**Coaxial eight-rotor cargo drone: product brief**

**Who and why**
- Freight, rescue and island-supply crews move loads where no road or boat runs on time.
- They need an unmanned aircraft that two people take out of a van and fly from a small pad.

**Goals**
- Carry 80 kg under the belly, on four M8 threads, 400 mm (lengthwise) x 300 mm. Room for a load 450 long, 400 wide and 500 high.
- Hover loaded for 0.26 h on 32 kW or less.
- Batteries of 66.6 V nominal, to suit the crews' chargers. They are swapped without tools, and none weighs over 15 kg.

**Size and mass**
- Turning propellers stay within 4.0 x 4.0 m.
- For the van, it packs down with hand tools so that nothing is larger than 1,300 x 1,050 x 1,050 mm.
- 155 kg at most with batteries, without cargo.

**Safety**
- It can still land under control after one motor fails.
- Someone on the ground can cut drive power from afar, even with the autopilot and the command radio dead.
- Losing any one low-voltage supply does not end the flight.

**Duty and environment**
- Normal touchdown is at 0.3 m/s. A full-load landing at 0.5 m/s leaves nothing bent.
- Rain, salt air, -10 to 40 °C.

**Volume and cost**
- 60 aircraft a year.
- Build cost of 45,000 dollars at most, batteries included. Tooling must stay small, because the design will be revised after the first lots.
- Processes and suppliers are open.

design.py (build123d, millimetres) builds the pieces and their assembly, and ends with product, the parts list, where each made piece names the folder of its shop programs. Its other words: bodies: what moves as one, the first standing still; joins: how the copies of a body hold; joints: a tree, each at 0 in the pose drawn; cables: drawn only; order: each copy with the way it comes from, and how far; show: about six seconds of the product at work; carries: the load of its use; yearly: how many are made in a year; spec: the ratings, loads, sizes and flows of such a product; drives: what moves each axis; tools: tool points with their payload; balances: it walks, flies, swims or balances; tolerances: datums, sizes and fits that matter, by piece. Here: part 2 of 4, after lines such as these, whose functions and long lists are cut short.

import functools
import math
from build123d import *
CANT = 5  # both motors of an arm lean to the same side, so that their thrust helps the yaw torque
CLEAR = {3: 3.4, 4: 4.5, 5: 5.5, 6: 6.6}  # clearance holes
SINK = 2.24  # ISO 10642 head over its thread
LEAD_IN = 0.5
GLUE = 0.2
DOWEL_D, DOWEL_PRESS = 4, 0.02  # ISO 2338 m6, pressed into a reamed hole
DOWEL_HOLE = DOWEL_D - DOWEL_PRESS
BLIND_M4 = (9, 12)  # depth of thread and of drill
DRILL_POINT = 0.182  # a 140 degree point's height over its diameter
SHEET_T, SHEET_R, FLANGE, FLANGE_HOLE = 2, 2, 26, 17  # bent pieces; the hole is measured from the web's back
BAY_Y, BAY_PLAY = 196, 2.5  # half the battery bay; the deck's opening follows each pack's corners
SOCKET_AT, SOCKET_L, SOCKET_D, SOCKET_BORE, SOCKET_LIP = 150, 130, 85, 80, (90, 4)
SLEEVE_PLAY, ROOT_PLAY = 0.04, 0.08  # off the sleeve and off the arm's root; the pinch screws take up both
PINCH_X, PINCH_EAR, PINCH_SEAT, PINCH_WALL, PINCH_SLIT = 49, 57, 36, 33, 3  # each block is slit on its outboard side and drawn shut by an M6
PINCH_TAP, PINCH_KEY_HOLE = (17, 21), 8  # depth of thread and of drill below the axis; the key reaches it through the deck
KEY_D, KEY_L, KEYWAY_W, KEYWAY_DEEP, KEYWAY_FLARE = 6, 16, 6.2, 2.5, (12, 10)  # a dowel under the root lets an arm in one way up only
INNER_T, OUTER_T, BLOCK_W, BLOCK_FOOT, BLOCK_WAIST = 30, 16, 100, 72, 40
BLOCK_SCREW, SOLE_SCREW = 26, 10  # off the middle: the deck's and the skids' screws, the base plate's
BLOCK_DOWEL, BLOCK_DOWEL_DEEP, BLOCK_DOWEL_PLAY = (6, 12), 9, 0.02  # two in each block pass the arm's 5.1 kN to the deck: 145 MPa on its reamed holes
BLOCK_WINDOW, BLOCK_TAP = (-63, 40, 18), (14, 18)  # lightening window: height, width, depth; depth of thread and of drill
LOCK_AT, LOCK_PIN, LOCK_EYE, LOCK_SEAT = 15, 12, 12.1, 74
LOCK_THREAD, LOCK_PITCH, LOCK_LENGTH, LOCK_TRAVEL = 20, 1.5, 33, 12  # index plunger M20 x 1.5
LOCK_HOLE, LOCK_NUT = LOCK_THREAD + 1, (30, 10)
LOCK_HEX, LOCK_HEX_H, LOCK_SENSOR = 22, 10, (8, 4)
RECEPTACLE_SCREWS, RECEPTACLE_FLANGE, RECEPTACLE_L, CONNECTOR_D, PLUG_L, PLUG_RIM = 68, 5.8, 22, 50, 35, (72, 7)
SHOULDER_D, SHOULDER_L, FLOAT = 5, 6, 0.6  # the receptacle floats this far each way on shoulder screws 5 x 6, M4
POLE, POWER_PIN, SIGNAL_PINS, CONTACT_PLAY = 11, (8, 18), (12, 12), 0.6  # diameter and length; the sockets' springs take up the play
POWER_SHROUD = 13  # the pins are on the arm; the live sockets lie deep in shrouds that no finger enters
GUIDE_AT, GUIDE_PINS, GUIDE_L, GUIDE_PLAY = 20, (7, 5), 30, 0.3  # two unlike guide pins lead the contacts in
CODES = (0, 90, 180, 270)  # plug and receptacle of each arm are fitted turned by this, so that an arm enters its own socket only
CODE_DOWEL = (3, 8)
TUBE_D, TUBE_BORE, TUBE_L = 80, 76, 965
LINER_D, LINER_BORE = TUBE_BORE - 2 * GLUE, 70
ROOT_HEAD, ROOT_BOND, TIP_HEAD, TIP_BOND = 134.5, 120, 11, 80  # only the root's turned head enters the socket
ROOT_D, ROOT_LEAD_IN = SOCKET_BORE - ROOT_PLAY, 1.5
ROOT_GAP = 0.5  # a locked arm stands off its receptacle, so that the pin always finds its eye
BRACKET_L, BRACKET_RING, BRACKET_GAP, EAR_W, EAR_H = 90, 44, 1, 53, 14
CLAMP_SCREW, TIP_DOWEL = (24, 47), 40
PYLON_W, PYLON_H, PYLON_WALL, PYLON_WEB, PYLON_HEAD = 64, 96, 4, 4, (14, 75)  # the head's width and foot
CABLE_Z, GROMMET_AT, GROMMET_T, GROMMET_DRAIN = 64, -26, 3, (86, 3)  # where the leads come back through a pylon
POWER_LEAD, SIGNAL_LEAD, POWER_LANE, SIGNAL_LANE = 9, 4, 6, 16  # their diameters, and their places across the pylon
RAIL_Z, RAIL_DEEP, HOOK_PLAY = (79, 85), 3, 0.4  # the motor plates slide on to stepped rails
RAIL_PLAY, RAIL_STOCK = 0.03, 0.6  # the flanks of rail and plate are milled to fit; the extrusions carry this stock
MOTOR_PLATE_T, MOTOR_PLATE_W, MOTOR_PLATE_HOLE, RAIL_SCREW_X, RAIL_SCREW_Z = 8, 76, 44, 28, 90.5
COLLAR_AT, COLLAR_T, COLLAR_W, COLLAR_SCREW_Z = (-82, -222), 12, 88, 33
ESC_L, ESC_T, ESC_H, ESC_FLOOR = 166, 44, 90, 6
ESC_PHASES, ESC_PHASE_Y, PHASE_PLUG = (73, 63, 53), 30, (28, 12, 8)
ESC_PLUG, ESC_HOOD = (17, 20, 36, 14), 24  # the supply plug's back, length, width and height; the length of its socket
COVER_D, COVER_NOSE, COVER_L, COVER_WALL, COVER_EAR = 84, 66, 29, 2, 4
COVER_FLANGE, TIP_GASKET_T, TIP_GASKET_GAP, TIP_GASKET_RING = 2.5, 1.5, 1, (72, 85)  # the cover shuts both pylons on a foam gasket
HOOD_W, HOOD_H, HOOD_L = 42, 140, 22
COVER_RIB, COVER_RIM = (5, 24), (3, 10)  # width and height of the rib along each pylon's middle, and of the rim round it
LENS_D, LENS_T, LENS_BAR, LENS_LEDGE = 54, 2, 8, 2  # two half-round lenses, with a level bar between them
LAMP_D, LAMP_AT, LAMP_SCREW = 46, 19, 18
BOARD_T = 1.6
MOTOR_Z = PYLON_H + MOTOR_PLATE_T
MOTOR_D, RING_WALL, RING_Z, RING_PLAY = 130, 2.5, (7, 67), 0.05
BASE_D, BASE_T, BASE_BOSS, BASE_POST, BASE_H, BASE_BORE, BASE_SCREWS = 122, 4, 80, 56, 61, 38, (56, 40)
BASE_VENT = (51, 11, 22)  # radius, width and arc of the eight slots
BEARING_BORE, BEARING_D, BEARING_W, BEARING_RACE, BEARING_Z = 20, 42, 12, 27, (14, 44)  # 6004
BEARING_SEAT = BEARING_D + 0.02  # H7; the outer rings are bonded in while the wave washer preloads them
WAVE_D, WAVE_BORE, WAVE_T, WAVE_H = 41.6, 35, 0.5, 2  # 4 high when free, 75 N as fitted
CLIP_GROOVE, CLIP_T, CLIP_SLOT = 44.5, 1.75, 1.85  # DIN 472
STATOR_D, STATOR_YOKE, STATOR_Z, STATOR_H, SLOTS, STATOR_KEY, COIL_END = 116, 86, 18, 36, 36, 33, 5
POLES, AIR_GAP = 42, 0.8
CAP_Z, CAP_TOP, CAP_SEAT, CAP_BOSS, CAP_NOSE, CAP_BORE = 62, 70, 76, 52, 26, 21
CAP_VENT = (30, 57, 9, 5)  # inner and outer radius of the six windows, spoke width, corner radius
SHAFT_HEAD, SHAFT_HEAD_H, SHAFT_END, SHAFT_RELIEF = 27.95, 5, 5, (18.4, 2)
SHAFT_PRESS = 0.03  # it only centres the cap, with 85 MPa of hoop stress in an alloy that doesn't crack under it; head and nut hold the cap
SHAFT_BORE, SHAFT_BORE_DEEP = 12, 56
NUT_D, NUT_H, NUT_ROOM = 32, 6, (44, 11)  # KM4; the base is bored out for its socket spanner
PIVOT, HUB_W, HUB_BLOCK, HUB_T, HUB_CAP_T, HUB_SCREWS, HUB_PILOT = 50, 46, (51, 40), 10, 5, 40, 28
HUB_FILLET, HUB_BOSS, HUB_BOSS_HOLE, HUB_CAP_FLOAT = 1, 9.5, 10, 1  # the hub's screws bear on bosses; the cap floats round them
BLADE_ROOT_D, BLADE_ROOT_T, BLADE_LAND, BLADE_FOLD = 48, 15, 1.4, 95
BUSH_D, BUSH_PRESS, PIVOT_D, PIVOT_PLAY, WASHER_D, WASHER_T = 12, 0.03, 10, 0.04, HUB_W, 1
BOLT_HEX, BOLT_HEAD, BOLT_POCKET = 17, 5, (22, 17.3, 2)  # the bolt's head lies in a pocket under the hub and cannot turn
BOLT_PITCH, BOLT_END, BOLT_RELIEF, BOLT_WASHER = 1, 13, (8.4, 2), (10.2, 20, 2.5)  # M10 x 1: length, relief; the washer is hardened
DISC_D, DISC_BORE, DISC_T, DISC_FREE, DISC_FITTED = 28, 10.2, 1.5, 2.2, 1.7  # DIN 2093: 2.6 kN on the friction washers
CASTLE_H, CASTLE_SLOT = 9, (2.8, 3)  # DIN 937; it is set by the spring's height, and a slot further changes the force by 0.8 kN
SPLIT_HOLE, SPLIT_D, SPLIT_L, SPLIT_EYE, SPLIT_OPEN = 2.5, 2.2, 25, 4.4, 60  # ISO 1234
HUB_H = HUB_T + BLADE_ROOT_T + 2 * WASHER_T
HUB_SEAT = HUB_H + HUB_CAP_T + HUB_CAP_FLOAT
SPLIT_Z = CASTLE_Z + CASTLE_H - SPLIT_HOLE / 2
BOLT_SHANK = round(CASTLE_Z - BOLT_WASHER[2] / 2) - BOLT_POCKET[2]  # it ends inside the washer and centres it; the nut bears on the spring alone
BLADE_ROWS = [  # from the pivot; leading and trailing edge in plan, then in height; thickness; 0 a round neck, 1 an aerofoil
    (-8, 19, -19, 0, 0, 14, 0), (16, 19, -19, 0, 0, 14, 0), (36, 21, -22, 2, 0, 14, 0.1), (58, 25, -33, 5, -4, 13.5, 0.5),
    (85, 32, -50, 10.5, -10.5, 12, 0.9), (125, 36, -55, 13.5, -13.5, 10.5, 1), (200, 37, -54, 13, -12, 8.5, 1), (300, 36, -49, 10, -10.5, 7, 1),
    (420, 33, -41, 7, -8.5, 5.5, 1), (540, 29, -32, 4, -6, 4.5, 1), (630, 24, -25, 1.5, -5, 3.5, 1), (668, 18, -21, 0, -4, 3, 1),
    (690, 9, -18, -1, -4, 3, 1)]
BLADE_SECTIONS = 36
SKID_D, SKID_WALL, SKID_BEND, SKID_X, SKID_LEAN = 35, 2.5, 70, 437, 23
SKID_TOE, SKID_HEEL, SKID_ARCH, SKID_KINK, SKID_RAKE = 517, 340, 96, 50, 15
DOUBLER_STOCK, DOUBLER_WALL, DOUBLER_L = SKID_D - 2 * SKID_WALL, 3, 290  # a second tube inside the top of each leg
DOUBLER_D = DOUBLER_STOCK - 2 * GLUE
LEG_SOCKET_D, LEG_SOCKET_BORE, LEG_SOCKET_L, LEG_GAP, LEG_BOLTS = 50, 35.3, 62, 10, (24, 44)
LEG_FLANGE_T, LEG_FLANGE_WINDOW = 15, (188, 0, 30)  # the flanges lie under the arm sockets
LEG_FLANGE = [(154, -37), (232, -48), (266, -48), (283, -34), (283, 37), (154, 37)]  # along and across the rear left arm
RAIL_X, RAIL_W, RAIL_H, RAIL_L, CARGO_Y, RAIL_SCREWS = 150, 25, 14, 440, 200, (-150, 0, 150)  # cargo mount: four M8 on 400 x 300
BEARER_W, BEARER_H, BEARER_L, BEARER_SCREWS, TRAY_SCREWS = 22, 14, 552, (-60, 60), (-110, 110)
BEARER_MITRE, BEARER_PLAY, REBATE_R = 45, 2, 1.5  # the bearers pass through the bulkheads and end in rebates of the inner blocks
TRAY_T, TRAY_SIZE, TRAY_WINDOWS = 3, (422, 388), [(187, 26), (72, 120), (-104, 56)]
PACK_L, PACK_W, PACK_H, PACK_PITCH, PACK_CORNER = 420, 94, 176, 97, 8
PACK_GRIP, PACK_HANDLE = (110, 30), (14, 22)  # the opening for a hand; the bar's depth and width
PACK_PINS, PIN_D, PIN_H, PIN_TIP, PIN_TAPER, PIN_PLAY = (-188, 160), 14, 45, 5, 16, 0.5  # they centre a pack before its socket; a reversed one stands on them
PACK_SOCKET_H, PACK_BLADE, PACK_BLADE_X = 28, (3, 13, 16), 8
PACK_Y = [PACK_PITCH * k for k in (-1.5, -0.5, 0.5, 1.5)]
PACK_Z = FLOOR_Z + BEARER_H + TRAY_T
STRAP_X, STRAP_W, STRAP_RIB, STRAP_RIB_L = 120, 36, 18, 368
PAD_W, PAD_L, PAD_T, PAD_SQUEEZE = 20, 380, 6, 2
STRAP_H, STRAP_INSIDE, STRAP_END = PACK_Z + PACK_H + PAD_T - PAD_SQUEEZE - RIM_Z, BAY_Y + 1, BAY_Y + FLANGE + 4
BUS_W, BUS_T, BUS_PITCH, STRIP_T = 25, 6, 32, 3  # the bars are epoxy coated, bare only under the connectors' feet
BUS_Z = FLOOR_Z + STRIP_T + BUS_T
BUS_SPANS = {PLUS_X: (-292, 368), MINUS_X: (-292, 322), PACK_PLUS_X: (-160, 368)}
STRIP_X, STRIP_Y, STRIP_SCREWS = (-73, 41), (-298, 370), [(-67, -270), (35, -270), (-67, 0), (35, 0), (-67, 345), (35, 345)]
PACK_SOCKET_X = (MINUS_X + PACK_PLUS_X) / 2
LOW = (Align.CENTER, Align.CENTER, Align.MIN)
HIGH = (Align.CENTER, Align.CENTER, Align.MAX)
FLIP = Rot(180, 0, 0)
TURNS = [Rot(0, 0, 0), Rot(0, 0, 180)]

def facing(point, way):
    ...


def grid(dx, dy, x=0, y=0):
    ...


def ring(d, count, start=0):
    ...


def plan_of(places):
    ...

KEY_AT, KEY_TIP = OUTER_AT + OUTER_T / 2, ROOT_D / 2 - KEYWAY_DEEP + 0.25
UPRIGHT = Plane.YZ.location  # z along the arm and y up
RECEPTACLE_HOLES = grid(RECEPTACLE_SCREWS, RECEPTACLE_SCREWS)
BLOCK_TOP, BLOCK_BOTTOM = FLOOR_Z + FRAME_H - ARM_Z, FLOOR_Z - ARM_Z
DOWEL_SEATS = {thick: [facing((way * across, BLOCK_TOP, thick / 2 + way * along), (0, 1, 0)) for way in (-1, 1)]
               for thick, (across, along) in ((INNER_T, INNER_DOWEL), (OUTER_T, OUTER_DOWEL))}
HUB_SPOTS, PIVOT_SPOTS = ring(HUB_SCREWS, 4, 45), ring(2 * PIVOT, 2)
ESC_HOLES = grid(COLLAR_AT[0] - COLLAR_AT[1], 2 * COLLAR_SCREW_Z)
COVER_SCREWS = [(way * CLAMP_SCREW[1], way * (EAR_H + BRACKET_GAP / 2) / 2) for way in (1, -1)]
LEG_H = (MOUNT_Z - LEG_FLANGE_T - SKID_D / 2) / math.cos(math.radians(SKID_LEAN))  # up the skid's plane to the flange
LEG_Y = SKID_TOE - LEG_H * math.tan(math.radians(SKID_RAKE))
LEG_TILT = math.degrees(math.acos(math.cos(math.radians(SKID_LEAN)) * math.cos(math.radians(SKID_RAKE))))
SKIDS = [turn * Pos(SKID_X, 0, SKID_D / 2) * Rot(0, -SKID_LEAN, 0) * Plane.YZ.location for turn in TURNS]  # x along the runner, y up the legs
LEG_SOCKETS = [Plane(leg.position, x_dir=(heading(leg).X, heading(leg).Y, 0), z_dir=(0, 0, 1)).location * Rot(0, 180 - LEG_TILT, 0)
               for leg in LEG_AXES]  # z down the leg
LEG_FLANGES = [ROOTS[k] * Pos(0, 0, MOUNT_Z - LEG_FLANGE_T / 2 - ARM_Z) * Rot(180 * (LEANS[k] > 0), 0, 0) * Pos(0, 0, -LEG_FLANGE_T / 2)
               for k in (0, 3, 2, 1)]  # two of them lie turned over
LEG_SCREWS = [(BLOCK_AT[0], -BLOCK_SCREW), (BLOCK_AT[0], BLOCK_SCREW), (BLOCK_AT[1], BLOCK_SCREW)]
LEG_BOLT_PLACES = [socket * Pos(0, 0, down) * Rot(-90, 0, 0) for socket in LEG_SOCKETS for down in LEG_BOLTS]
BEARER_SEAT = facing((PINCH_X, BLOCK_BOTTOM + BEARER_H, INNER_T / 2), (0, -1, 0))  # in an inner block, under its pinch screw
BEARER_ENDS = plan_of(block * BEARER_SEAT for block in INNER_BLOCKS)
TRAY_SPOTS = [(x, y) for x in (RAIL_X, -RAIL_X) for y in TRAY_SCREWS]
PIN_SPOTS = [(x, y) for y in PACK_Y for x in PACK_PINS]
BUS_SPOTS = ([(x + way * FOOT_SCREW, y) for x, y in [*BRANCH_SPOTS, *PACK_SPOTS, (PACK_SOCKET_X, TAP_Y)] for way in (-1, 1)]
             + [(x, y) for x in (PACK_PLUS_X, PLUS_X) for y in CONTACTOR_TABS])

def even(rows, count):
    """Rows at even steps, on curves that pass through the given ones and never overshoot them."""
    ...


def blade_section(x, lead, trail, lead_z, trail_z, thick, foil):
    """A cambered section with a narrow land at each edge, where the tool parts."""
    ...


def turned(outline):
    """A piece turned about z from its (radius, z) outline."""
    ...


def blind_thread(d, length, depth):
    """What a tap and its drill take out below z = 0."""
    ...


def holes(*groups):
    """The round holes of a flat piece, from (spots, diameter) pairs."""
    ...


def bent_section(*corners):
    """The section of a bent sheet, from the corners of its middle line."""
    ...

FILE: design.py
# ======== Arm sockets, with z along the arm and y up
def block_outline(long_ear=False):
    """The ear for the pinch screw lies toward +x; a long one runs down to the sole."""
    foot, knee = (BLOCK_FOOT / 2, BLOCK_BOTTOM), (BLOCK_FOOT / 2, -BLOCK_WAIST - 20)
    below = [(PINCH_EAR, BLOCK_BOTTOM)] if long_ear else [foot, knee, (PINCH_EAR, -PINCH_TAP[1] - 5)]
    ear = [*below, (PINCH_EAR, PINCH_SEAT), (PINCH_WALL, PINCH_SEAT), (PINCH_WALL, BLOCK_TOP)]
    back = [foot, knee, (BLOCK_W / 2, -BLOCK_WAIST), (BLOCK_W / 2, BLOCK_WAIST), (BLOCK_FOOT / 2, BLOCK_TOP)]
    with BuildSketch(mode=Mode.PRIVATE) as outline:
        Polygon(*ear, *[(-x, y) for x, y in back[::-1]], align=None)
        fillet([v for v in outline.vertices() if BLOCK_BOTTOM + 1 < v.Y < BLOCK_TOP - 1 and (v.X < PINCH_X or v.Y < 0)], 10.5)
    return outline.sketch


def block_window():
    with BuildSketch(mode=Mode.PRIVATE) as window:
        with Locations((0, BLOCK_WINDOW[0])):
            RectangleRounded(*BLOCK_WINDOW[1:], 6.5)
    return window.sketch


SOLE_T = BLOCK_WINDOW[0] - BLOCK_WINDOW[2] / 2 - BLOCK_BOTTOM


def block_threads(thick, off, y):
    return [facing((way * off, y, thick / 2), (0, y, 0)) for way in (-1, 1)]


def socket_block(thick, long_ear=False):
    with BuildPart(mode=Mode.PRIVATE) as block:
        extrude(block_outline(long_ear), amount=thick)
        extrude(block_window(), amount=thick, mode=Mode.SUBTRACT)
        with Locations(Pos(0, 0, thick), FLIP):
            CounterSinkHole(SOCKET_D / 2, SOCKET_D / 2 + LEAD_IN, counter_sink_angle=90)
        for d, y in ((5, BLOCK_TOP), (6, BLOCK_BOTTOM)):
            with Locations(*block_threads(thick, BLOCK_SCREW, y)):
                add(blind_thread(d, *BLOCK_TAP), mode=Mode.SUBTRACT)
        with Locations(*block_threads(thick, SOLE_SCREW, BLOCK_BOTTOM)):
            Hole(5 / 2, SOLE_T)
        with Locations(*DOWEL_SEATS[thick]):
            Hole((BLOCK_DOWEL[0] - DOWEL_PRESS) / 2, BLOCK_DOWEL_DEEP)
        with Locations(facing((PINCH_X, 0, thick / 2), (0, 1, 0))):
            Cylinder(CLEAR[6] / 2, PINCH_SEAT, align=LOW, mode=Mode.SUBTRACT)
            add(blind_thread(6, *PINCH_TAP), mode=Mode.SUBTRACT)
        Box(PINCH_EAR, PINCH_SLIT, thick, align=(Align.MIN, Align.CENTER, Align.MIN), mode=Mode.SUBTRACT)
    return block.part


def make_inner_block():
    """Either face takes the receptacle. The end of a tray bearer is screwed up into the rebate under its ear."""
    with BuildPart() as block:
        add(socket_block(INNER_T, long_ear=True))
        with BuildSketch():
            with Locations((BLOCK_FOOT / 2, BLOCK_BOTTOM)):
                RectangleRounded(PINCH_EAR, 2 * BEARER_H, REBATE_R, align=(Align.MIN, Align.CENTER))
        extrude(amount=INNER_T, mode=Mode.SUBTRACT)
        with Locations(BEARER_SEAT):
            add(blind_thread(6, *BLOCK_TAP), mode=Mode.SUBTRACT)
        with Locations(facing((0, BLOCK_TOP, LOCK_AT), (0, 1, 0))):
            Hole(LOCK_THREAD / 2, BLOCK_TOP)
        with Locations(*[place for x, y in RECEPTACLE_HOLES for place in (Pos(x, y) * FLIP, Pos(x, y, INNER_T))]):
            add(blind_thread(4, *BLIND_M4), mode=Mode.SUBTRACT)
    return block.part


def make_outer_block():
    """The key is pressed in from below, through the sole."""
    with BuildPart() as block:
        add(socket_block(OUTER_T))
        with Locations(facing((0, BLOCK_BOTTOM, OUTER_T / 2), (0, -1, 0))):
            CounterBoreHole((KEY_D - DOWEL_PRESS) / 2, CLEAR[KEY_D] / 2, SOLE_T, depth=-BLOCK_BOTTOM)
    return block.part


def sleeve_outline():
    bore, out, lip = SOCKET_BORE / 2, (SOCKET_D - SLEEVE_PLAY) / 2, SOCKET_LIP[0] / 2
    return [(bore, 0), (out - LEAD_IN, 0), (out, LEAD_IN), (out, SOCKET_L - SOCKET_LIP[1]), (lip, SOCKET_L - SOCKET_LIP[1]), (lip, SOCKET_L),
            (bore + 3, SOCKET_L), (bore, SOCKET_L - 5)]


def make_socket_sleeve():
    """It leads the arm from block to block, and closes on it with them; the key stands in its slit."""
    with BuildPart() as sleeve:
        add(turned(sleeve_outline()))
        with Locations(facing((0, 0, LOCK_AT), (0, 1, 0))):
            Cylinder(LOCK_HOLE / 2, SOCKET_D, align=LOW, mode=Mode.SUBTRACT)
        Box(KEY_D + 1, SOCKET_D, SOCKET_L, align=(Align.CENTER, Align.MAX, Align.MIN), mode=Mode.SUBTRACT)
    return sleeve.part


def make_lock_body():
    with BuildPart() as body:
        Cylinder(LOCK_THREAD / 2, LOCK_LENGTH, align=HIGH)
        chamfer(body.edges().group_by(Axis.Z)[0], 0.6 * LOCK_PITCH)
        with BuildSketch():
            RegularPolygon(LOCK_HEX / 2, 6, major_radius=False, rotation=30)
        extrude(amount=LOCK_HEX_H)
        with Locations(facing((-LOCK_HEX / 2, 0, LOCK_HEX_H / 2), (-1, 0, 0))):
            Cylinder(LOCK_SENSOR[0] / 2, LOCK_SENSOR[1], align=LOW)  # the sensor's contact is shut only with the pin right down
        Hole(LOCK_PIN / 2 + 0.03)
    return body.part


def make_lock_pin():
    pin, tip = LOCK_PIN / 2 - 0.02, -LOCK_LENGTH - LOCK_TRAVEL
    with BuildPart() as plunger:
        with BuildSketch(Plane.XZ):
            with BuildLine():
                neck = Spline((10, 10.3), (15.5, 28), tangents=((-0.1, 1), (1, 0.9)))
                rim = ThreePointArc(neck @ 1, (16.5, 31), (15.3, 34.5))
                crown = Spline(rim @ 1, (0, 42.3), tangents=((-0.6, 0.5), (-1, 0)))
                Polyline(crown @ 1, (0, tip), (pin - 1, tip), (pin, tip + 1), (pin, 10.3), neck @ 0)
            make_face()
        revolve(axis=Axis.Z)
    return plunger.part


POLES_AT, GUIDES = grid(2 * POLE, 2 * POLE), list(zip(ring(2 * GUIDE_AT, 2), GUIDE_PINS))


def make_arm_receptacle():
    with BuildPart() as receptacle:
        with BuildSketch():
            RectangleRounded(RECEPTACLE_SCREWS + 14, RECEPTACLE_SCREWS + 14, 7)
            add(holes((RECEPTACLE_HOLES, SHOULDER_D + 2 * FLOAT)), mode=Mode.SUBTRACT)
        extrude(amount=-RECEPTACLE_FLANGE)
        Cylinder(CONNECTOR_D / 2, RECEPTACLE_L, align=HIGH)
        with Locations(*POLES_AT):
            add(washer(POWER_PIN[0] + CONTACT_PLAY, POWER_SHROUD, POWER_PIN[1]))
        chamfer(receptacle.edges().group_by(Axis.Z)[-1], LEAD_IN)
        Cylinder(SIGNAL_PINS[0] / 2, SIGNAL_PINS[1], align=LOW)  # the interlock closes last
        for at, d in GUIDES:
            with Locations(at):
                add(turned([(0, 0), (d / 2, 0), (d / 2, GUIDE_L - 5), (d / 2 - 1.5, GUIDE_L), (0, GUIDE_L)]))
    return receptacle.part


def make_arm_plug():
    """Its rim stands on the liner's shoulder; the dowel enters one of its four holes."""
    with BuildPart() as plug:
        Cylinder(PLUG_RIM[0] / 2 - GLUE / 2, PLUG_RIM[1], align=LOW)
        Cylinder(CONNECTOR_D / 2, PLUG_L, align=LOW)
        sockets = [(at, POWER_SHROUD + CONTACT_PLAY, POWER_PIN[1]) for at in POLES_AT] + [((0, 0), SIGNAL_PINS[0] + CONTACT_PLAY, SIGNAL_PINS[1])]
        for at, d, length in sockets + [(at, d + GUIDE_PLAY, GUIDE_L) for at, d in GUIDES]:
            with Locations(Pos(*at) * FLIP):
                CounterSinkHole(d / 2, d / 2 + 0.8, length + 2, counter_sink_angle=90)
        with Locations(*level(POLES_AT, 2)):
            add(dowel(POWER_PIN[0], POWER_PIN[1] + 1))
        with Locations(*[Rot(0, 0, code) * facing((PLUG_RIM[0] / 2, 0, PLUG_RIM[1] / 2 + LEAD_IN), (1, 0, 0)) for code in CODES]):
            Hole(CODE_DOWEL[0] / 2 + 0.05, CODE_DOWEL[1] - 2)
    return plug.part


# ======== Arms
def make_arm_tube():
    with BuildPart() as tube:
        Cylinder(TUBE_D / 2, TUBE_L, align=LOW)
        Hole(TUBE_BORE / 2)
    return tube.part


def liner_outline(head, bond, head_d):
    bore, seat, out = LINER_BORE / 2, LINER_D / 2, head_d / 2
    return [(bore + 1, 0), (out - 1, 0), (out, 1), (out, head), (seat, head), (seat, head + bond - 1), (seat - 1, head + bond),
            (bore + LEAD_IN, head + bond), (bore, head + bond - LEAD_IN), (bore, 1)]


def root_outline():
    """As the tip's liner, with a longer lead-in and the seat of the plug."""
    _, _, _, *bonded, _ = liner_outline(ROOT_HEAD, ROOT_BOND, ROOT_D)
    seat, deep = PLUG_RIM[0] / 2, PLUG_RIM[1]
    return [(seat + LEAD_IN, 0), (ROOT_D / 2 - ROOT_LEAD_IN, 0), (ROOT_D / 2, ROOT_LEAD_IN), *bonded, (LINER_BORE / 2, deep), (seat, deep), (seat, LEAD_IN)]


def keyway_outline():
    """On the keyway's floor, under the root; it flares toward the mouth and runs out past it."""
    (mouth, flare), half, end = KEYWAY_FLARE, KEYWAY_W / 2, KEY_AT + 1
    spread = mouth / 2 + (mouth / 2 - half) * KEY_D / flare
    with BuildSketch(Plane.XZ.offset(ROOT_D / 2 - KEYWAY_DEEP), mode=Mode.PRIVATE) as keyway:
        Polygon((spread, -KEY_D), (half, flare), (half, end), (-half, end), (-half, flare), (-spread, -KEY_D), align=None)
        with Locations((0, end)):
            Circle(half)
    return keyway.sketch


CODE_DOWEL_AT = facing((ROOT_D / 2, 0, PLUG_RIM[1] / 2 + LEAD_IN), (1, 0, 0))


def make_root_liner():
    with BuildPart() as liner:
        add(turned(root_outline()))
        extrude(keyway_outline(), amount=2 * KEYWAY_DEEP, dir=(0, -1, 0), mode=Mode.SUBTRACT)
        with Locations(facing((0, 0, LOCK_AT - ROOT_GAP), (0, 1, 0))):
            Cylinder(LOCK_EYE / 2, TUBE_D, align=LOW, mode=Mode.SUBTRACT)
        with Locations(CODE_DOWEL_AT):
            Hole((CODE_DOWEL[0] - DOWEL_PRESS) / 2, CODE_DOWEL[1])
    return liner.part


def make_tip_liner():
    with BuildPart() as liner:
        add(turned(liner_outline(TIP_HEAD, TIP_BOND, TUBE_D)))
        with Locations(facing((0, 0, BRACKET_L / 2 - TIP_DOWEL), (0, 1, 0))):
            Cylinder(DOWEL_HOLE / 2, TUBE_D, align=LOW, mode=Mode.SUBTRACT)
    return liner.part

def bracket_section():
    """Half a clamp ring with its ears, under a hollow pylon that leans by CANT and ends in a stepped rail."""
    head, foot = PYLON_HEAD
    inside = PYLON_W / 2 - PYLON_WALL
    with BuildSketch(mode=Mode.PRIVATE) as section:
        with Locations(Rot(0, 0, -CANT)):
            Rectangle(PYLON_W, PYLON_H, align=(Align.CENTER, Align.MIN))
            with Locations((0, RAIL_Z[1])):
                Rectangle(PYLON_W + 2 * RAIL_STOCK, PYLON_H - RAIL_Z[1], align=(Align.CENTER, Align.MIN))
            window = [(inside, 0), (inside, foot - 8), (PYLON_W / 2 - head, foot), (PYLON_W / 2 - head, PYLON_H - PYLON_WEB)]
            Polygon(*window, *[(-x, y) for x, y in window[::-1]], align=None, mode=Mode.SUBTRACT)
            with Locations(*[(way * PYLON_W / 2, sum(RAIL_Z) / 2) for way in (-1, 1)]):
                Rectangle(2 * RAIL_DEEP, RAIL_Z[1] - RAIL_Z[0], mode=Mode.SUBTRACT)
        Circle(BRACKET_RING)
        Rectangle(2 * EAR_W, 2 * EAR_H)
        Circle(TUBE_D / 2, mode=Mode.SUBTRACT)
        with Locations((0, BRACKET_GAP / 2)):
            Rectangle(3 * EAR_W, 2 * BRACKET_RING, align=(Align.CENTER, Align.MAX), mode=Mode.SUBTRACT)
        fillet(section.face().inner_wires()[0].vertices(), 2)
        fillet(section.face().outer_wire().vertices(), 0.5)
    return section.sketch


def rail_screws(width):
    """Two on each side of an upright pylon, facing outward."""
    return [facing((x, way * width / 2, RAIL_SCREW_Z), (0, way, 0)) for way in (1, -1) for x in (-RAIL_SCREW_X, RAIL_SCREW_X)]


CLAMP_THREADS, CLAMP_HOLES = ([(side * CLAMP_SCREW[0], way * CLAMP_SCREW[1]) for way in (-1, 1)] for side in (-1, 1))
BRACKET_THREADS = ([facing((way * BRACKET_L / 2, way * CLAMP_SCREW[1], COVER_SCREWS[0][1]), (way, 0, 0)) for way in (1, -1)]
                   + [Rot(-CANT, 0, 0) * place for place in rail_screws(PYLON_W)])


def make_tip_bracket():
    """Two like halves clamp the tube; each has two through holes and two threads."""
    with BuildPart() as bracket:
        extrude(Plane.YZ * bracket_section(), amount=BRACKET_L / 2, both=True)
        with Locations(*[Rot(-CANT, 0, 0) * Pos(0, way * (PYLON_W / 2 + RAIL_STOCK), RAIL_Z[1] - 1) for way in (1, -1)]):
            Box(BRACKET_L, 2 * RAIL_STOCK, PYLON_H, align=LOW, mode=Mode.SUBTRACT)
        extrude(holes((CLAMP_HOLES, CLEAR[5]), (CLAMP_THREADS, 5)), amount=EAR_H, mode=Mode.SUBTRACT)
        extrude(holes((ring(2 * TIP_DOWEL, 2), DOWEL_D + GLUE)), amount=BRACKET_RING + 2, mode=Mode.SUBTRACT)
        with Locations(*BRACKET_THREADS):
            add(blind_thread(4, *BLIND_M4), mode=Mode.SUBTRACT)
    return bracket.part


GROMMET_HOLES = [([(-POWER_LANE, CABLE_Z), (POWER_LANE, CABLE_Z)], POWER_LEAD), ([(SIGNAL_LANE, CABLE_Z)], SIGNAL_LEAD),
                 ([(0, GROMMET_DRAIN[0])], GROMMET_DRAIN[1])]


def grommet_outline():
    with BuildSketch(mode=Mode.PRIVATE) as flat:
        add(Face(bracket_section().face().inner_wires()[0]), rotation=CANT)
        add(holes(*GROMMET_HOLES), mode=Mode.SUBTRACT)
    return flat.sketch


def make_cable_grommet():
    """It closes a pylon round each of the speed controller's leads; the small hole drains the lower pylon and airs the tube."""
    with BuildPart() as grommet:
        extrude(grommet_outline(), amount=GROMMET_T, dir=(0, 0, 1))
    return grommet.part


RAIL_POCKET = PYLON_H - RAIL_Z[1] + HOOK_PLAY


def motor_plate_section():
    """A channel that hooks under the pylon's rail; the motor stands on y = 0."""
    slot, hook = PYLON_W / 2 - RAIL_STOCK, PYLON_W / 2 - RAIL_DEEP + 0.5
    right = [(slot, -MOTOR_PLATE_T), (slot, -MOTOR_PLATE_T - RAIL_POCKET), (hook, -MOTOR_PLATE_T - RAIL_POCKET),
             (hook, RAIL_Z[0] + 1 - MOTOR_Z), (MOTOR_PLATE_W / 2, RAIL_Z[0] + 1 - MOTOR_Z), (MOTOR_PLATE_W / 2, 0)]
    with BuildSketch(mode=Mode.PRIVATE) as section:
        Polygon(*right, *[(-x, y) for x, y in right[::-1]], align=None)
        fillet([v for v in section.vertices() if abs(v.X) > slot + 1], 2)
        fillet([v for v in section.vertices() if abs(v.X) < slot + 1], 0.4)
    return section.sketch


def make_motor_plate():
    with BuildPart() as plate:
        extrude(Plane.YZ * motor_plate_section(), amount=BRACKET_L / 2, both=True)
        with Locations((0, 0, -MOTOR_PLATE_T)):
            Box(BRACKET_L, PYLON_W + 2 * RAIL_PLAY, RAIL_POCKET, align=HIGH, mode=Mode.SUBTRACT)
        Hole(MOTOR_PLATE_HOLE / 2)
        with Locations(*[Pos(x, y, -MOTOR_PLATE_T) * FLIP for x, y in grid(*BASE_SCREWS)]):
            add(turned([(0, 0), (SINK * 3, 0), (CLEAR[6] / 2, CLEAR[6] / 2 - SINK * 3), (CLEAR[6] / 2, -MOTOR_PLATE_T), (0, -MOTOR_PLATE_T)]),
                mode=Mode.SUBTRACT)
        with Locations(*[Pos(0, 0, -MOTOR_Z) * place for place in rail_screws(MOTOR_PLATE_W)]):
            Hole(CLEAR[4] / 2, MOTOR_PLATE_W / 2)
    return plate.part


def collar_outline():
    right = [(COLLAR_W / 2, -COLLAR_SCREW_Z - 7), (COLLAR_W / 2, COLLAR_SCREW_Z + 7), (COLLAR_W / 4, COLLAR_W / 2)]
    with BuildSketch(mode=Mode.PRIVATE) as outline:
        Polygon((COLLAR_W / 4, -COLLAR_W / 2), *right, *[(-x, y) for x, y in right[::-1]], (-COLLAR_W / 4, -COLLAR_W / 2), align=None)
        fillet(outline.vertices(), 2)
    return outline.sketch


COLLAR_BORE = TUBE_D + GLUE
COLLAR_THREADS = [facing((x, y, COLLAR_T / 2), (x, 0, 0)) for x, y in grid(COLLAR_W, 2 * COLLAR_SCREW_Z)]


def make_collar():
    """Two of these, bonded to the tube, carry a speed controller on each side."""
    with BuildPart() as collar:
        extrude(collar_outline(), amount=COLLAR_T)
        with Locations((0, 0, COLLAR_T)):
            CounterSinkHole(COLLAR_BORE / 2, COLLAR_BORE / 2 + LEAD_IN, counter_sink_angle=90)
        with Locations(*COLLAR_THREADS):
            add(blind_thread(4, *BLIND_M4), mode=Mode.SUBTRACT)
    return collar.part


ESC_SOCKET_AT = (ESC_PLUG[0] - ESC_PLUG[1], ESC_PLUG[2] / 2, ESC_H / 2 + ESC_PLUG[3] / 2)
PHASE_SOCKET_AT = (ESC_PHASES[1], ESC_PHASE_Y, ESC_H / 2)


def plug_nose(width, high, length):
    """What a plug puts into its socket, below z = 0; one corner is cut off as a key."""
    with BuildPart(mode=Mode.PRIVATE) as nose:
        Box(width, high, length, align=HIGH)
        chamfer(nose.edges().filter_by(Axis.Z).group_by(Axis.X)[0].sort_by(Axis.Y)[0], high / 3)
    return nose.part


def make_controller_plug():
    _, length, width, high = ESC_PLUG
    with BuildPart() as plug:
        Box(width, high, length, align=LOW)
        chamfer(plug.edges().filter_by(Axis.Z), 1.5)
        add(plug_nose(width - 4, high - 4, ESC_HOOD - 6))
        with Locations((0, high / 2, -4)):
            Box(8, 1.5, length, align=(Align.CENTER, Align.MIN, Align.MIN))  # the latch
    return plug.part


def make_phase_plug():
    length, width, high = PHASE_PLUG
    with BuildPart() as plug:
        Box(length, width, high, align=LOW)
        chamfer(plug.edges().filter_by(Axis.Z), 1.5)
        add(plug_nose(length - 3, width - 3, high - 2))
    return plug.part


def make_speed_controller():
    _, _, width, high = ESC_PLUG
    with BuildPart() as case:
        Box(ESC_L, ESC_T, ESC_H, align=(Align.CENTER, Align.MIN, Align.CENTER))
        chamfer(case.edges().filter_by(Axis.Y), 6)
        fillet(case.faces().sort_by(Axis.Y)[-1].edges(), 2)
        with Locations((0, ESC_T, 0)), GridLocations(10, 0, 9, 1):
            Box(6, 16, ESC_H, mode=Mode.SUBTRACT)  # upright fins, in the propellers' wash
        with Locations(ESC_SOCKET_AT):
            Box(ESC_HOOD, width, high, align=(Align.MAX, Align.CENTER, Align.CENTER))  # the socket for supply and signals
        add([Pos(*ESC_SOCKET_AT) * UPRIGHT * make_controller_plug(), Pos(*PHASE_SOCKET_AT) * make_phase_plug()], mode=Mode.SUBTRACT)
        with Locations(*[facing((x, ESC_T, z), (0, 1, 0)) for x, z in ESC_HOLES]):
            CounterBoreHole(CLEAR[4] / 2, 4.5, ESC_T - ESC_FLOOR)
    return case.part


PYLON_TURNS = [Rot(0, 0, -CANT), Rot(0, 0, 180 + CANT)]  # the two pylons, as the cover sees them


def cover_body(wall):
    with BuildPart(mode=Mode.PRIVATE) as hood:
        with BuildSketch(Plane.YZ) as side:
            Rectangle(HOOD_H / 2 - wall, HOOD_L - wall - 0.5, align=(Align.MIN, Align.MIN))
            fillet(side.vertices().group_by(Axis.Y)[-1].sort_by(Axis.X)[-1], HOOD_L - wall - 4)
        extrude(amount=HOOD_W / 2 - wall, both=True)
    with BuildPart(mode=Mode.PRIVATE) as body:
        add(turned([(0, 0), (COVER_D / 2 - wall, 0), (COVER_D / 2 - wall, HOOD_L - wall / 2), (COVER_NOSE / 2 - wall, COVER_L - 2 * wall),
                    (0, COVER_L - 2 * wall)]))
        with Locations(*PYLON_TURNS):
            add(hood.part)
    return body.part


def tip_face():
    """What the cover has to shut: the clamp ring and both pylons."""
    with BuildSketch(mode=Mode.PRIVATE) as face:
        Circle(TIP_GASKET_RING[1] / 2)
        with Locations(*PYLON_TURNS):
            RectangleRounded(PYLON_W, PYLON_H, 2, align=(Align.CENTER, Align.MIN))
    return face.sketch


def make_tip_gasket():
    with BuildPart() as gasket:
        with BuildSketch() as flat:
            add(tip_face())
            Circle(TIP_GASKET_RING[0] / 2, mode=Mode.SUBTRACT)
            with Locations(*PYLON_TURNS):
                Rectangle(HOOD_W, HOOD_H / 2, align=(Align.CENTER, Align.MIN), mode=Mode.SUBTRACT)
            fillet(flat.face().inner_wires()[0].vertices(), 2)
        extrude(amount=TIP_GASKET_T)
    return gasket.part


def lens_outline(grow=0):
    with BuildSketch(mode=Mode.PRIVATE) as half:
        Circle(LENS_D / 2 + grow)
        split(bisect_by=Plane.ZX.offset(LENS_BAR / 2 - grow))
        fillet(half.vertices(), LENS_LEDGE + 1 + grow)
    return half.sketch


def cover_rib():
    (width, high), start = COVER_RIB, COVER_NOSE / 2
    with BuildPart(mode=Mode.PRIVATE) as rib:
        with BuildSketch(Plane.YZ):
            Polygon((start, 0), (PYLON_H, 0), (PYLON_H, COVER_RIM[1]), (HOOD_H / 2, high), (start, high), align=None)
        extrude(amount=width / 2, both=True)
    return rib.part


def make_tip_cover():
    """A round lamp housing on a ribbed flange, with a hood above and below in which the arm's cables turn back. Its ears set the gasket's squeeze."""
    with BuildPart() as cover:
        extrude(tip_face(), amount=COVER_RIM[1])
        extrude(Pos(0, 0, COVER_FLANGE) * Face(tip_face().wire().offset_2d(-COVER_RIM[0])), amount=COVER_RIM[1], dir=(0, 0, 1), mode=Mode.SUBTRACT)
        add(cover_body(0))
        with Locations(*PYLON_TURNS):
            add(cover_rib())
        with BuildSketch():
            RectangleRounded(2 * EAR_W, 2 * EAR_H, 4)
        extrude(amount=COVER_EAR)
        with BuildSketch():
            RectangleRounded(2 * EAR_W, 2 * EAR_H, 4)
            Circle(TIP_GASKET_RING[1] / 2 + 0.3, mode=Mode.SUBTRACT)
        extrude(amount=-TIP_GASKET_GAP)
        add(cover_body(COVER_WALL), mode=Mode.SUBTRACT)
        with Locations(*[(way * LAMP_SCREW, 0, LAMP_AT + BOARD_T) for way in (-1, 1)]):
            Cylinder(3, COVER_L - LAMP_AT - BOARD_T - LENS_T, align=LOW)
            Cylinder(0.85, 5.6, align=LOW, mode=Mode.SUBTRACT)
        for grow, deep in ((GLUE, LENS_T), (-LENS_LEDGE, 2 * COVER_WALL)):
            with BuildSketch(Plane.XY.offset(COVER_L)), Locations(*TURNS):
                add(lens_outline(grow))
            extrude(amount=-deep, mode=Mode.SUBTRACT)
        extrude(holes((COVER_SCREWS, CLEAR[4])), amount=COVER_EAR, both=True, mode=Mode.SUBTRACT)
    return cover.part


def make_lens():
    with BuildPart() as lens:
        extrude(lens_outline(), amount=LENS_T)
    return lens.part


def make_lamp_board():
    with BuildPart() as board:
        Cylinder(LAMP_D / 2, BOARD_T, align=LOW)
        with GridLocations(2 * LAMP_SCREW, 0, 2, 1):
            Hole(2.7 / 2)
    return board.part


# ======== Motors
CLIP_Z = BEARING_Z[1] + BEARING_W


def base_outline():
    seat, post, groove, room = BEARING_SEAT / 2, BASE_POST / 2, CLIP_GROOVE / 2, NUT_ROOM[0] / 2
    outside = [(room, 0), (BASE_D / 2, 0), (BASE_D / 2, BASE_T), (BASE_BOSS / 2, BASE_T), (BASE_BOSS / 2, STATOR_Z), (post, STATOR_Z),
               (post, BASE_H - 1), (post - 1, BASE_H)]
    return outside + [(seat + LEAD_IN, BASE_H), (seat, BASE_H - LEAD_IN), (seat, CLIP_Z + CLIP_SLOT), (groove, CLIP_Z + CLIP_SLOT), (groove, CLIP_Z),
                      (seat, CLIP_Z), (seat, BEARING_Z[0]), (BASE_BORE / 2, BEARING_Z[0]), (BASE_BORE / 2, NUT_ROOM[1]), (room, NUT_ROOM[1])]


def base_vents():
    radius, width, arc = BASE_VENT
    with BuildSketch(mode=Mode.PRIVATE) as vents:
        for k in range(8):
            SlotArc(CenterArc((0, 0), radius, 45 * k - arc / 2, arc, mode=Mode.PRIVATE), width)
    return vents.sketch


def make_motor_base():
    with BuildPart() as base:
        add(turned(base_outline()))
        extrude(base_vents(), amount=BASE_T, both=True, mode=Mode.SUBTRACT)
        extrude(holes((grid(*BASE_SCREWS), 6), ([(STATOR_KEY, 0)], DOWEL_HOLE)), amount=STATOR_Z, mode=Mode.SUBTRACT)
    return base.part


@functools.cache
def make_stator_core():
    with BuildPart() as core:
        with BuildSketch():
            Circle(STATOR_YOKE / 2)
            with PolarLocations(STATOR_YOKE / 2 - 1, SLOTS):
                Rectangle((STATOR_D - STATOR_YOKE) / 2 + 0.9, 4, align=(Align.MIN, Align.CENTER))
            add(holes(([(0, 0)], BASE_POST + 0.06), ([(STATOR_KEY, 0)], DOWEL_D + 0.1), (ring(71, 8, 22.5), 9)), mode=Mode.SUBTRACT)
        extrude(amount=STATOR_H)
    return core.part


def make_stator_winding():
    inner, outer = STATOR_YOKE / 2 + 0.5, STATOR_D / 2 - 1.5
    with BuildPart() as winding:
        with Locations((0, 0, STATOR_H / 2)):
            Cylinder(outer, STATOR_H + 2 * COIL_END)
            Cylinder(inner, 2 * STATOR_H, mode=Mode.SUBTRACT)
            with PolarLocations(inner + 2, SLOTS, 180 / SLOTS):
                Box(outer - inner, 1.2, 2 * STATOR_H, align=(Align.MIN, Align.CENTER, Align.CENTER), mode=Mode.SUBTRACT)
        add(make_stator_core(), mode=Mode.SUBTRACT)
    return winding.part


def make_magnet_ring():
    outer = MOTOR_D / 2 - RING_WALL - 0.03
    with BuildPart() as magnets:
        with BuildSketch():
            Circle(outer)
            Circle(STATOR_D / 2 + AIR_GAP, mode=Mode.SUBTRACT)
            with PolarLocations(outer - 0.8, POLES):
                Rectangle(5, 1.4, align=(Align.MAX, Align.CENTER), mode=Mode.SUBTRACT)
        extrude(amount=STATOR_H)
    return magnets.part


def rotor_ring_outline():
    out, bore, high = MOTOR_D / 2, MOTOR_D / 2 - RING_WALL, RING_Z[1] - RING_Z[0]
    return [(bore, 0), (out - LEAD_IN, 0), (out, LEAD_IN), (out, high), (bore + LEAD_IN, high), (bore, high - LEAD_IN)]


def make_rotor_ring():
    with BuildPart() as rotor_ring:
        add(turned(rotor_ring_outline()))
    return rotor_ring.part


def cap_outline():
    bore, spigot, out = CAP_BORE / 2, MOTOR_D / 2 - RING_WALL - RING_PLAY / 2, MOTOR_D / 2
    return [(bore, CLIP_Z), (CAP_NOSE / 2, CLIP_Z), (CAP_NOSE / 2, CAP_Z), (spigot - 0.3, CAP_Z), (spigot, CAP_Z + LEAD_IN), (spigot, RING_Z[1]),
            (out, RING_Z[1]), (out, CAP_TOP - 1.5), (out - 1.5, CAP_TOP),
            (CAP_BOSS / 2, CAP_TOP), (CAP_BOSS / 2, CAP_SEAT), (bore + LEAD_IN, CAP_SEAT), (bore, CAP_SEAT - LEAD_IN)]


def cap_vents():
    inner, outer, spoke, corner = CAP_VENT
    with BuildSketch(mode=Mode.PRIVATE) as vents:
        Circle(outer)
        Circle(inner, mode=Mode.SUBTRACT)
        with PolarLocations(0, 3):
            Rectangle(MOTOR_D, spoke, mode=Mode.SUBTRACT)
        fillet(vents.vertices(), corner)
    return vents.sketch


def make_rotor_cap():
    with BuildPart() as cap:
        add(turned(cap_outline()))
        extrude(cap_vents(), amount=CAP_SEAT, mode=Mode.SUBTRACT)
        extrude(holes((HUB_SPOTS, 5)), amount=CAP_SEAT, mode=Mode.SUBTRACT)
    return cap.part


def shaft_outline():
    """From the threaded end: M20 x 1, relief, the bearings' seat, the press seat in the cap, and the head that pilots the hub."""
    seat, press, head, top = BEARING_BORE / 2, (CAP_BORE + SHAFT_PRESS) / 2, SHAFT_HEAD / 2, CAP_SEAT + SHAFT_HEAD_H
    relief, low, high = SHAFT_RELIEF[0] / 2, BEARING_Z[0] - SHAFT_RELIEF[1] / 2, BEARING_Z[0] + SHAFT_RELIEF[1] / 2
    return [(0, SHAFT_END), (seat - 1, SHAFT_END), (seat, SHAFT_END + 1), (seat, low), (relief, low), (relief, high), (seat, high),
            (seat, CLIP_Z + 1), (press, CLIP_Z + 2.5), (press, CAP_SEAT), (head, CAP_SEAT), (head, top - 1), (head - 1, top), (0, top)]


def make_motor_shaft():
    with BuildPart() as shaft:
        add(turned(shaft_outline()))
        floor = CAP_SEAT + SHAFT_HEAD_H - SHAFT_BORE_DEEP
        add(turned([(0, floor - DRILL_POINT * SHAFT_BORE), (SHAFT_BORE / 2, floor), (SHAFT_BORE / 2, 2 * CAP_SEAT), (0, 2 * CAP_SEAT)]), mode=Mode.SUBTRACT)
    return shaft.part


BEARING_GAP = BEARING_Z[1] - BEARING_Z[0] - BEARING_W
INNER_SPACER, OUTER_SPACER = (BEARING_BORE + 0.2, CAP_NOSE, BEARING_GAP), (BASE_BORE, BEARING_D - 0.1, BEARING_GAP - WAVE_H)  # bore, outside, length


def make_inner_spacer():
    return washer(*INNER_SPACER)


def make_outer_spacer():
    return washer(*OUTER_SPACER)


def make_wave_washer():
    """It pushes the outer rings apart; its crests stand a little into the ring and the spacer beside it."""
    def crest_line(radius):
        rise = (WAVE_H - WAVE_T) / 2
        return Edge.make_spline([(x, y, rise + (rise + 0.1) * math.cos(3 * math.atan2(y, x))) for x, y in ring(2 * radius, 36)], periodic=True)

    with BuildPart() as spring:
        extrude(Face.make_surface_from_curves(crest_line(WAVE_BORE / 2), crest_line(WAVE_D / 2)), amount=WAVE_T, dir=(0, 0, 1))
    return spring.part


def washer(bore, d, thick):
    with BuildPart(mode=Mode.PRIVATE) as part:
        Cylinder(d / 2, thick, align=LOW)
        Hole(bore / 2)
    return part.part


def make_bearing_inner():
    return washer(BEARING_BORE, BEARING_RACE, BEARING_W)


def make_bearing_outer():
    with BuildPart() as race:
        add(washer(BEARING_RACE + 0.4, BEARING_D, BEARING_W))
        chamfer([e for e in race.edges().filter_by(GeomType.CIRCLE) if e.radius > BEARING_RACE / 2 + 1], LEAD_IN)
        with Locations((0, 0, 0), (0, 0, BEARING_W)):
            Cylinder(BASE_BORE / 2 - 1, 0.6, mode=Mode.SUBTRACT)  # the seals lie below the faces
    return race.part


def make_circlip():
    with BuildPart() as clip:
        with BuildSketch():
            Circle(CLIP_GROOVE / 2)
            with Locations((0, -0.8)):
                Circle(CLIP_GROOVE / 2 - 3.3, mode=Mode.SUBTRACT)
            with Locations((-6.2, -18.2), (6.2, -18.2)):
                Circle(2.7)
                Circle(1.25, mode=Mode.SUBTRACT)
            Rectangle(7.2, CLIP_GROOVE, align=(Align.CENTER, Align.MAX), mode=Mode.SUBTRACT)
        extrude(amount=CLIP_T)
    return clip.part


def make_shaft_nut():
    with BuildPart() as nut:
        add(turned([(BEARING_BORE / 2, 0), (NUT_D / 2, 0), (NUT_D / 2, NUT_H - 2), (CAP_NOSE / 2, NUT_H), (BEARING_BORE / 2, NUT_H)]))
        with PolarLocations(NUT_D / 2, 4):
            Box(4, 4, 3 * NUT_H, mode=Mode.SUBTRACT)
    return nut.part


# ======== Propellers
def hub_outline():
    with BuildSketch(mode=Mode.PRIVATE) as outline:
        SlotCenterToCenter(2 * PIVOT, HUB_W)
    return outline.sketch


def hub_block():
    with BuildSketch(mode=Mode.PRIVATE) as block:
        RectangleRounded(*HUB_BLOCK, 2)
    return block.sketch


def bolt_pockets():
    with BuildSketch(mode=Mode.PRIVATE) as pockets:
        with Locations(*PIVOT_SPOTS):
            RectangleRounded(*BOLT_POCKET[:2], 4.5)
    return pockets.sketch


def make_hub():
    with BuildPart() as hub:
        extrude(hub_outline(), amount=HUB_T)
        extrude(hub_block(), amount=HUB_H - HUB_CAP_FLOAT)
        fillet(hub.faces().filter_by(Axis.Z).sort_by(Axis.Z)[1].inner_wires()[0].edges(), HUB_FILLET)
        extrude(holes((HUB_SPOTS, HUB_BOSS)), amount=HUB_SEAT)
        extrude(holes((HUB_SPOTS, CLEAR[5]), (PIVOT_SPOTS, PIVOT_D), ([(0, 0)], HUB_PILOT)), amount=HUB_SEAT, mode=Mode.SUBTRACT)
        extrude(bolt_pockets(), amount=BOLT_POCKET[2], mode=Mode.SUBTRACT)
    return hub.part


def make_hub_cap():
    """It ties the two bolts together against the blades' pull, and lies on the friction washers only."""
    with BuildPart() as cap:
        extrude(hub_outline(), amount=HUB_CAP_T)
        extrude(holes((HUB_SPOTS, HUB_BOSS_HOLE), (PIVOT_SPOTS, PIVOT_D)), amount=HUB_CAP_T, mode=Mode.SUBTRACT)
    return cap.part


@functools.cache
def make_blade_ccw():
    r, z = BLADE_ROOT_D / 2, BLADE_ROOT_T / 2
    with BuildPart() as blade:
        loft([blade_section(*row) for row in even(BLADE_ROWS, BLADE_SECTIONS)])
        add(turned([(0, -z), (r - 0.3, -z), (r, -1), (r, 1), (r - 0.3, z), (0, z)]))
        Hole((BUSH_D - BUSH_PRESS) / 2)
    return blade.part


def make_blade_cw():
    with BuildPart() as blade:
        add(mirror(make_blade_ccw(), Plane.XZ, mode=Mode.PRIVATE))
    return blade.part


def make_blade_bush():
    with BuildPart() as bush:
        bore, out = PIVOT_D / 2, BUSH_D / 2
        add(turned([(bore, 0), (out - 0.2, 0), (out, 0.6), (out, BLADE_ROOT_T - 0.6), (out - 0.2, BLADE_ROOT_T), (bore, BLADE_ROOT_T)]))
        with Locations((bore, 0, 0)):
            Box(PIVOT_D, 0.2, BLADE_ROOT_T, align=LOW, mode=Mode.SUBTRACT)  # its joint lies on the side that carries nothing
    return bush.part


def bolt_outline():
    """From the tip: M10 x 1, its relief, and the ground shank that carries hub, bush, cap, spring and washer; the head lies below z = 0."""
    major, relief, shank, tip = PIVOT_D / 2, BOLT_RELIEF[0] / 2, (PIVOT_D - PIVOT_PLAY) / 2, BOLT_SHANK + BOLT_END
    return [(0, tip), (major - 1, tip), (major, tip - 1), (major, BOLT_SHANK + BOLT_RELIEF[1]), (relief, BOLT_SHANK + BOLT_RELIEF[1]), (relief, BOLT_SHANK),
            (shank - 0.2, BOLT_SHANK), (shank, BOLT_SHANK - 0.2), (shank, 0), (0, 0)]


SPLIT_AT = Pos(0, BOLT_HEX / 2, SPLIT_Z) * Rot(-90, 0, 0)  # on the nut's flat, as the hub's pivot sees it


def make_blade_bolt():
    with BuildPart() as bolt:
        add(turned(bolt_outline()))
        with BuildSketch():
            RegularPolygon(BOLT_HEX / 2, 6, major_radius=False)
        extrude(amount=-BOLT_HEAD)
        with Locations(Pos(0, 0, -BOLT_POCKET[2]) * SPLIT_AT):
            Hole(SPLIT_HOLE / 2)
    return bolt.part


def make_blade_nut():
    width, deep = CASTLE_SLOT
    with BuildPart() as nut:
        add(hex_nut(PIVOT_D, BOLT_HEX, CASTLE_H))
        with Locations((0, 0, CASTLE_H)), PolarLocations(0, 3):
            Box(width, 2 * BOLT_HEX, deep, align=HIGH, mode=Mode.SUBTRACT)
    return nut.part


def make_split_pin():
    """Its eye stands on z = 0; its legs are bent apart behind the nut."""
    half, gap, knee, turn = SPLIT_D / 2, 0.02, BOLT_HEX + SPLIT_D, math.radians(SPLIT_OPEN)
    tail = SPLIT_L - knee
    with BuildPart() as pin:
        with BuildLine(Plane.XZ) as leg:
            FilletPolyline((gap, half / 2), (gap, -knee), (gap + tail * math.sin(turn), -knee - tail * math.cos(turn)), radius=SPLIT_D)
        with BuildSketch(Plane.XY.offset(half / 2)):
            Circle(half)
            split(bisect_by=Plane.YZ.offset(gap))
        sweep(path=leg.wire())
        mirror(about=Plane.YZ)
        with BuildSketch(Plane.XZ), Locations((0, SPLIT_EYE / 2)):
            Circle(SPLIT_EYE / 2)
            Circle(SPLIT_EYE / 2 - half, mode=Mode.SUBTRACT)
        extrude(amount=0.9 * half, both=True)
    return pin.part


def make_disc_spring():
    """As it is fitted: the nut has pressed it down from DISC_FREE, and it follows the friction washers as they settle."""
    return turned([(DISC_D / 2, 0), (DISC_D / 2, DISC_T), (DISC_BORE / 2, DISC_FITTED), (DISC_BORE / 2, DISC_FITTED - DISC_T)])


def make_friction_washer():
    return washer(PIVOT_D + 0.5, WASHER_D, WASHER_T)


# ======== Skids, cargo rails, battery bay
def skid_corners():
    rake, run = math.radians(SKID_RAKE), SKID_ARCH / math.tan(math.radians(SKID_KINK))
    half = [(SKID_HEEL - run, SKID_ARCH), (SKID_HEEL, 0), (SKID_TOE, 0), (LEG_Y + LEG_GAP * math.sin(rake), LEG_H - LEG_GAP * math.cos(rake))]
    return [(-x, y) for x, y in half[::-1]] + half


SKID_BOLTS = [SKIDS[0].inverse() * place for place in LEG_BOLT_PLACES[:4]]


def make_skid():
    with BuildPart() as skid:
        with BuildLine() as path:
            FilletPolyline(*skid_corners(), radius=SKID_BEND)
        with BuildSketch(Plane(path.wire() @ 0, z_dir=path.wire() % 0)):
            Circle(SKID_D / 2)
            Circle(SKID_D / 2 - SKID_WALL, mode=Mode.SUBTRACT)
        sweep(path=path.wire())
        with Locations(*SKID_BOLTS):
            Cylinder(CLEAR[6] / 2, 2 * SKID_D, mode=Mode.SUBTRACT)
    return skid.part


def make_leg_doubler():
    """Bonded into the leg, flush with its end, and held by both cross bolts; z runs down from the flange."""
    with BuildPart() as doubler:
        with Locations((0, 0, LEG_GAP)):
            add(washer(DOUBLER_STOCK - 2 * DOUBLER_WALL, DOUBLER_D, DOUBLER_L))
        with Locations(*[Pos(0, 0, down) * Rot(90, 0, 0) for down in LEG_BOLTS]):
            Cylinder(CLEAR[6] / 2, 2 * DOUBLER_D, mode=Mode.SUBTRACT)
    return doubler.part


def make_leg_socket():
    """A mitred sleeve, TIG welded to its flange with a fillet of 6. When the leg yields, the metal that the weld has softened bears 90 MPa."""
    with BuildPart() as socket:
        with Locations((0, 0, LEG_SOCKET_L)):
            Cylinder(LEG_SOCKET_D / 2, 2 * LEG_SOCKET_L, align=HIGH)
            CounterSinkHole(LEG_SOCKET_BORE / 2, LEG_SOCKET_BORE / 2 + 1, counter_sink_angle=90)
        split(bisect_by=Plane.XY.rotated((0, LEG_TILT, 0)))
        with Locations(*[Pos(0, 0, down) * Rot(90, 0, 0) for down in LEG_BOLTS]):
            Cylinder(CLEAR[6] / 2, 2 * LEG_SOCKET_D, mode=Mode.SUBTRACT)
    return socket.part


def leg_flange_outline():
    x, y, d = LEG_FLANGE_WINDOW
    with BuildSketch(mode=Mode.PRIVATE) as flat:
        Polygon(*LEG_FLANGE, align=None)
        fillet(flat.vertices(), 10)
        vent = plan_of([LEG_FLANGES[1].inverse() * LEG_SOCKETS[1]])  # it lets the air out in welding
        add(holes(([(x, y)], d), (vent, 12)), mode=Mode.SUBTRACT)
    return flat.sketch


def make_leg_flange():
    """Screwed through spacers and base plate into both blocks of an arm socket, which take the landing's moment."""
    with BuildPart() as flange:
        extrude(leg_flange_outline(), amount=LEG_FLANGE_T)
        extrude(holes((LEG_SCREWS, CLEAR[6])), amount=LEG_FLANGE_T, mode=Mode.SUBTRACT)
    return flange.part


RAIL_SINK = (11, 6.5)


def make_cargo_rail():
    with BuildPart() as rail:
        Box(RAIL_W, RAIL_L, RAIL_H, align=LOW)
        with Locations(*[Pos(0, y) * FLIP for y in RAIL_SCREWS]):
            CounterBoreHole(CLEAR[6] / 2, RAIL_SINK[0] / 2, RAIL_SINK[1])
        with GridLocations(0, 2 * CARGO_Y, 1, 2):
            Hole(8 / 2)
    return rail.part


BEARER_TAPS = [([(0, y) for y in RAIL_SCREWS], 6), ([(0, y) for y in BEARER_SCREWS + TRAY_SCREWS], 4)]
BEARER_HOLES = [(x - RAIL_X, y) for x, y in BEARER_ENDS if x > 0]

def make_tray_bearer():
    """It carries packs and cargo rail from one arm socket to the next. Its mitred ends point outboard, toward +x."""
    side, slant = BEARER_W / 2, BEARER_W / 2 * math.tan(math.radians(BEARER_MITRE))
    with BuildPart() as bearer:
        with BuildSketch():
            Polygon(*[(x * side, y * (BEARER_L / 2 + x * slant)) for x, y in ((1, -1), (1, 1), (-1, 1), (-1, -1))], align=None)
        extrude(amount=BEARER_H)
        extrude(holes(*BEARER_TAPS, (BEARER_HOLES, CLEAR[6])), amount=BEARER_H, mode=Mode.SUBTRACT)
    return bearer.part


def tray_outline():
    with BuildSketch(mode=Mode.PRIVATE) as flat:
        RectangleRounded(*TRAY_SIZE, 6)
        for y in PACK_Y:
            for x, w, h in [(PACK_SOCKET_X, 66, 34), *[(x, w, PACK_W - 30) for x, w in TRAY_WINDOWS]]:
                with Locations((x, y)):
                    RectangleRounded(w, h, 8, mode=Mode.SUBTRACT)
    return flat.sketch


def make_battery_tray():
    with BuildPart() as tray:
        extrude(tray_outline(), amount=TRAY_T)
        with Locations(*[Pos(x, y, TRAY_T) for x, y in TRAY_SPOTS], *[Pos(x, y) * FLIP for x, y in PIN_SPOTS]):
            CounterSinkHole(CLEAR[4] / 2, SINK * 2, counter_sink_angle=90)
    return tray.part


def pin_outline():
    return [(0, PIN_H), (PIN_TIP / 2, PIN_H), (PIN_D / 2, PIN_H - PIN_TAPER), (PIN_D / 2, 0), (0, 0)]


def make_guide_pin():
    with BuildPart() as pin:
        add(turned(pin_outline()))
        with Locations(FLIP):
            add(blind_thread(4, *BLIND_M4), mode=Mode.SUBTRACT)
    return pin.part


def make_battery_pack():
    (hand, room), (bar, width), well = PACK_GRIP, PACK_HANDLE, BUS_Z + PACK_SOCKET_H + 1 - PACK_Z
    with BuildPart() as pack:
        Box(PACK_L, PACK_W, PACK_H, align=LOW)
        fillet(pack.edges().filter_by(Axis.Z), PACK_CORNER)
        chamfer(pack.edges().group_by(Axis.Z)[-1] + pack.edges().group_by(Axis.Z)[0], 3)
        with BuildSketch(Plane.XZ.shift_origin((0, 0, PACK_H))) as handle:
            RectangleRounded(hand + 2 * bar, 2 * (room + bar), bar + 6)
            RectangleRounded(hand, 2 * room, 6, mode=Mode.SUBTRACT)
        extrude(handle.sketch, amount=width / 2, both=True)
        with Locations((PACK_SOCKET_X, 0, 0)):
            Box(BUS_PITCH + BUS_W + 3, 23, well, align=LOW, mode=Mode.SUBTRACT)  # the socket enters this well with play
        with Locations(*[(PACK_SOCKET_X + way * PACK_BLADE_X, 0, well) for way in (-1, 1)]):
            Box(*PACK_BLADE, align=HIGH)  # floating blades, which take up that play
        with Locations(*[Pos(x, 0) * FLIP for x in PACK_PINS]):
            CounterSinkHole((PIN_D + PIN_PLAY) / 2, PIN_D / 2 + 2, PIN_H + 2, counter_sink_angle=90)
    return pack.part


def make_battery_strap():
    """A hat whose long span is stiffened by its turned-up edges."""
    mid, leg, end, rib = SHEET_T / 2, STRAP_INSIDE + SHEET_T / 2, STRAP_END, STRAP_W / 2 + SHEET_R + SHEET_T / 2
    with BuildPart() as strap:
        extrude(Plane.YZ * bent_section((-end, mid), (-leg, mid), (-leg, STRAP_H + mid), (leg, STRAP_H + mid), (leg, mid), (end, mid)),
                amount=STRAP_W / 2, both=True)
        extrude(Plane.XZ * bent_section((-rib, STRAP_H + STRAP_RIB), (-rib, STRAP_H + mid), (rib, STRAP_H + mid), (rib, STRAP_H + STRAP_RIB)),
                amount=STRAP_RIB_L / 2, both=True)
        with GridLocations(0, 2 * (BAY_Y + FLANGE_HOLE), 1, 2):
            Hole(5 / 2)
    return strap.part


def make_strap_pad():
    with BuildPart() as pad:
        with BuildSketch():
            RectangleRounded(PAD_W, PAD_L, 3)
        extrude(amount=PAD_T)
    return pad.part


# ======== Electrics
def make_bus_strip():
    with BuildPart() as strip:
        with BuildSketch():
            with Locations((sum(STRIP_X) / 2, sum(STRIP_Y) / 2)):
                RectangleRounded(STRIP_X[1] - STRIP_X[0], STRIP_Y[1] - STRIP_Y[0], 4)
            add(holes((STRIP_SCREWS, CLEAR[3])), mode=Mode.SUBTRACT)
        extrude(amount=STRIP_T)
    return strip.part


def bus_taps(x):
    return [(hole_x - x, y) for hole_x, y in BUS_SPOTS if abs(hole_x - x) < BUS_W / 2]


def busbar(x):
    start, end = BUS_SPANS[x]
    with BuildPart(mode=Mode.PRIVATE) as bar:
        with Locations((0, (start + end) / 2)):
            Box(BUS_W, end - start, BUS_T, align=LOW)
        extrude(holes((bus_taps(x), 5)), amount=BUS_T, mode=Mode.SUBTRACT)
    return bar.part
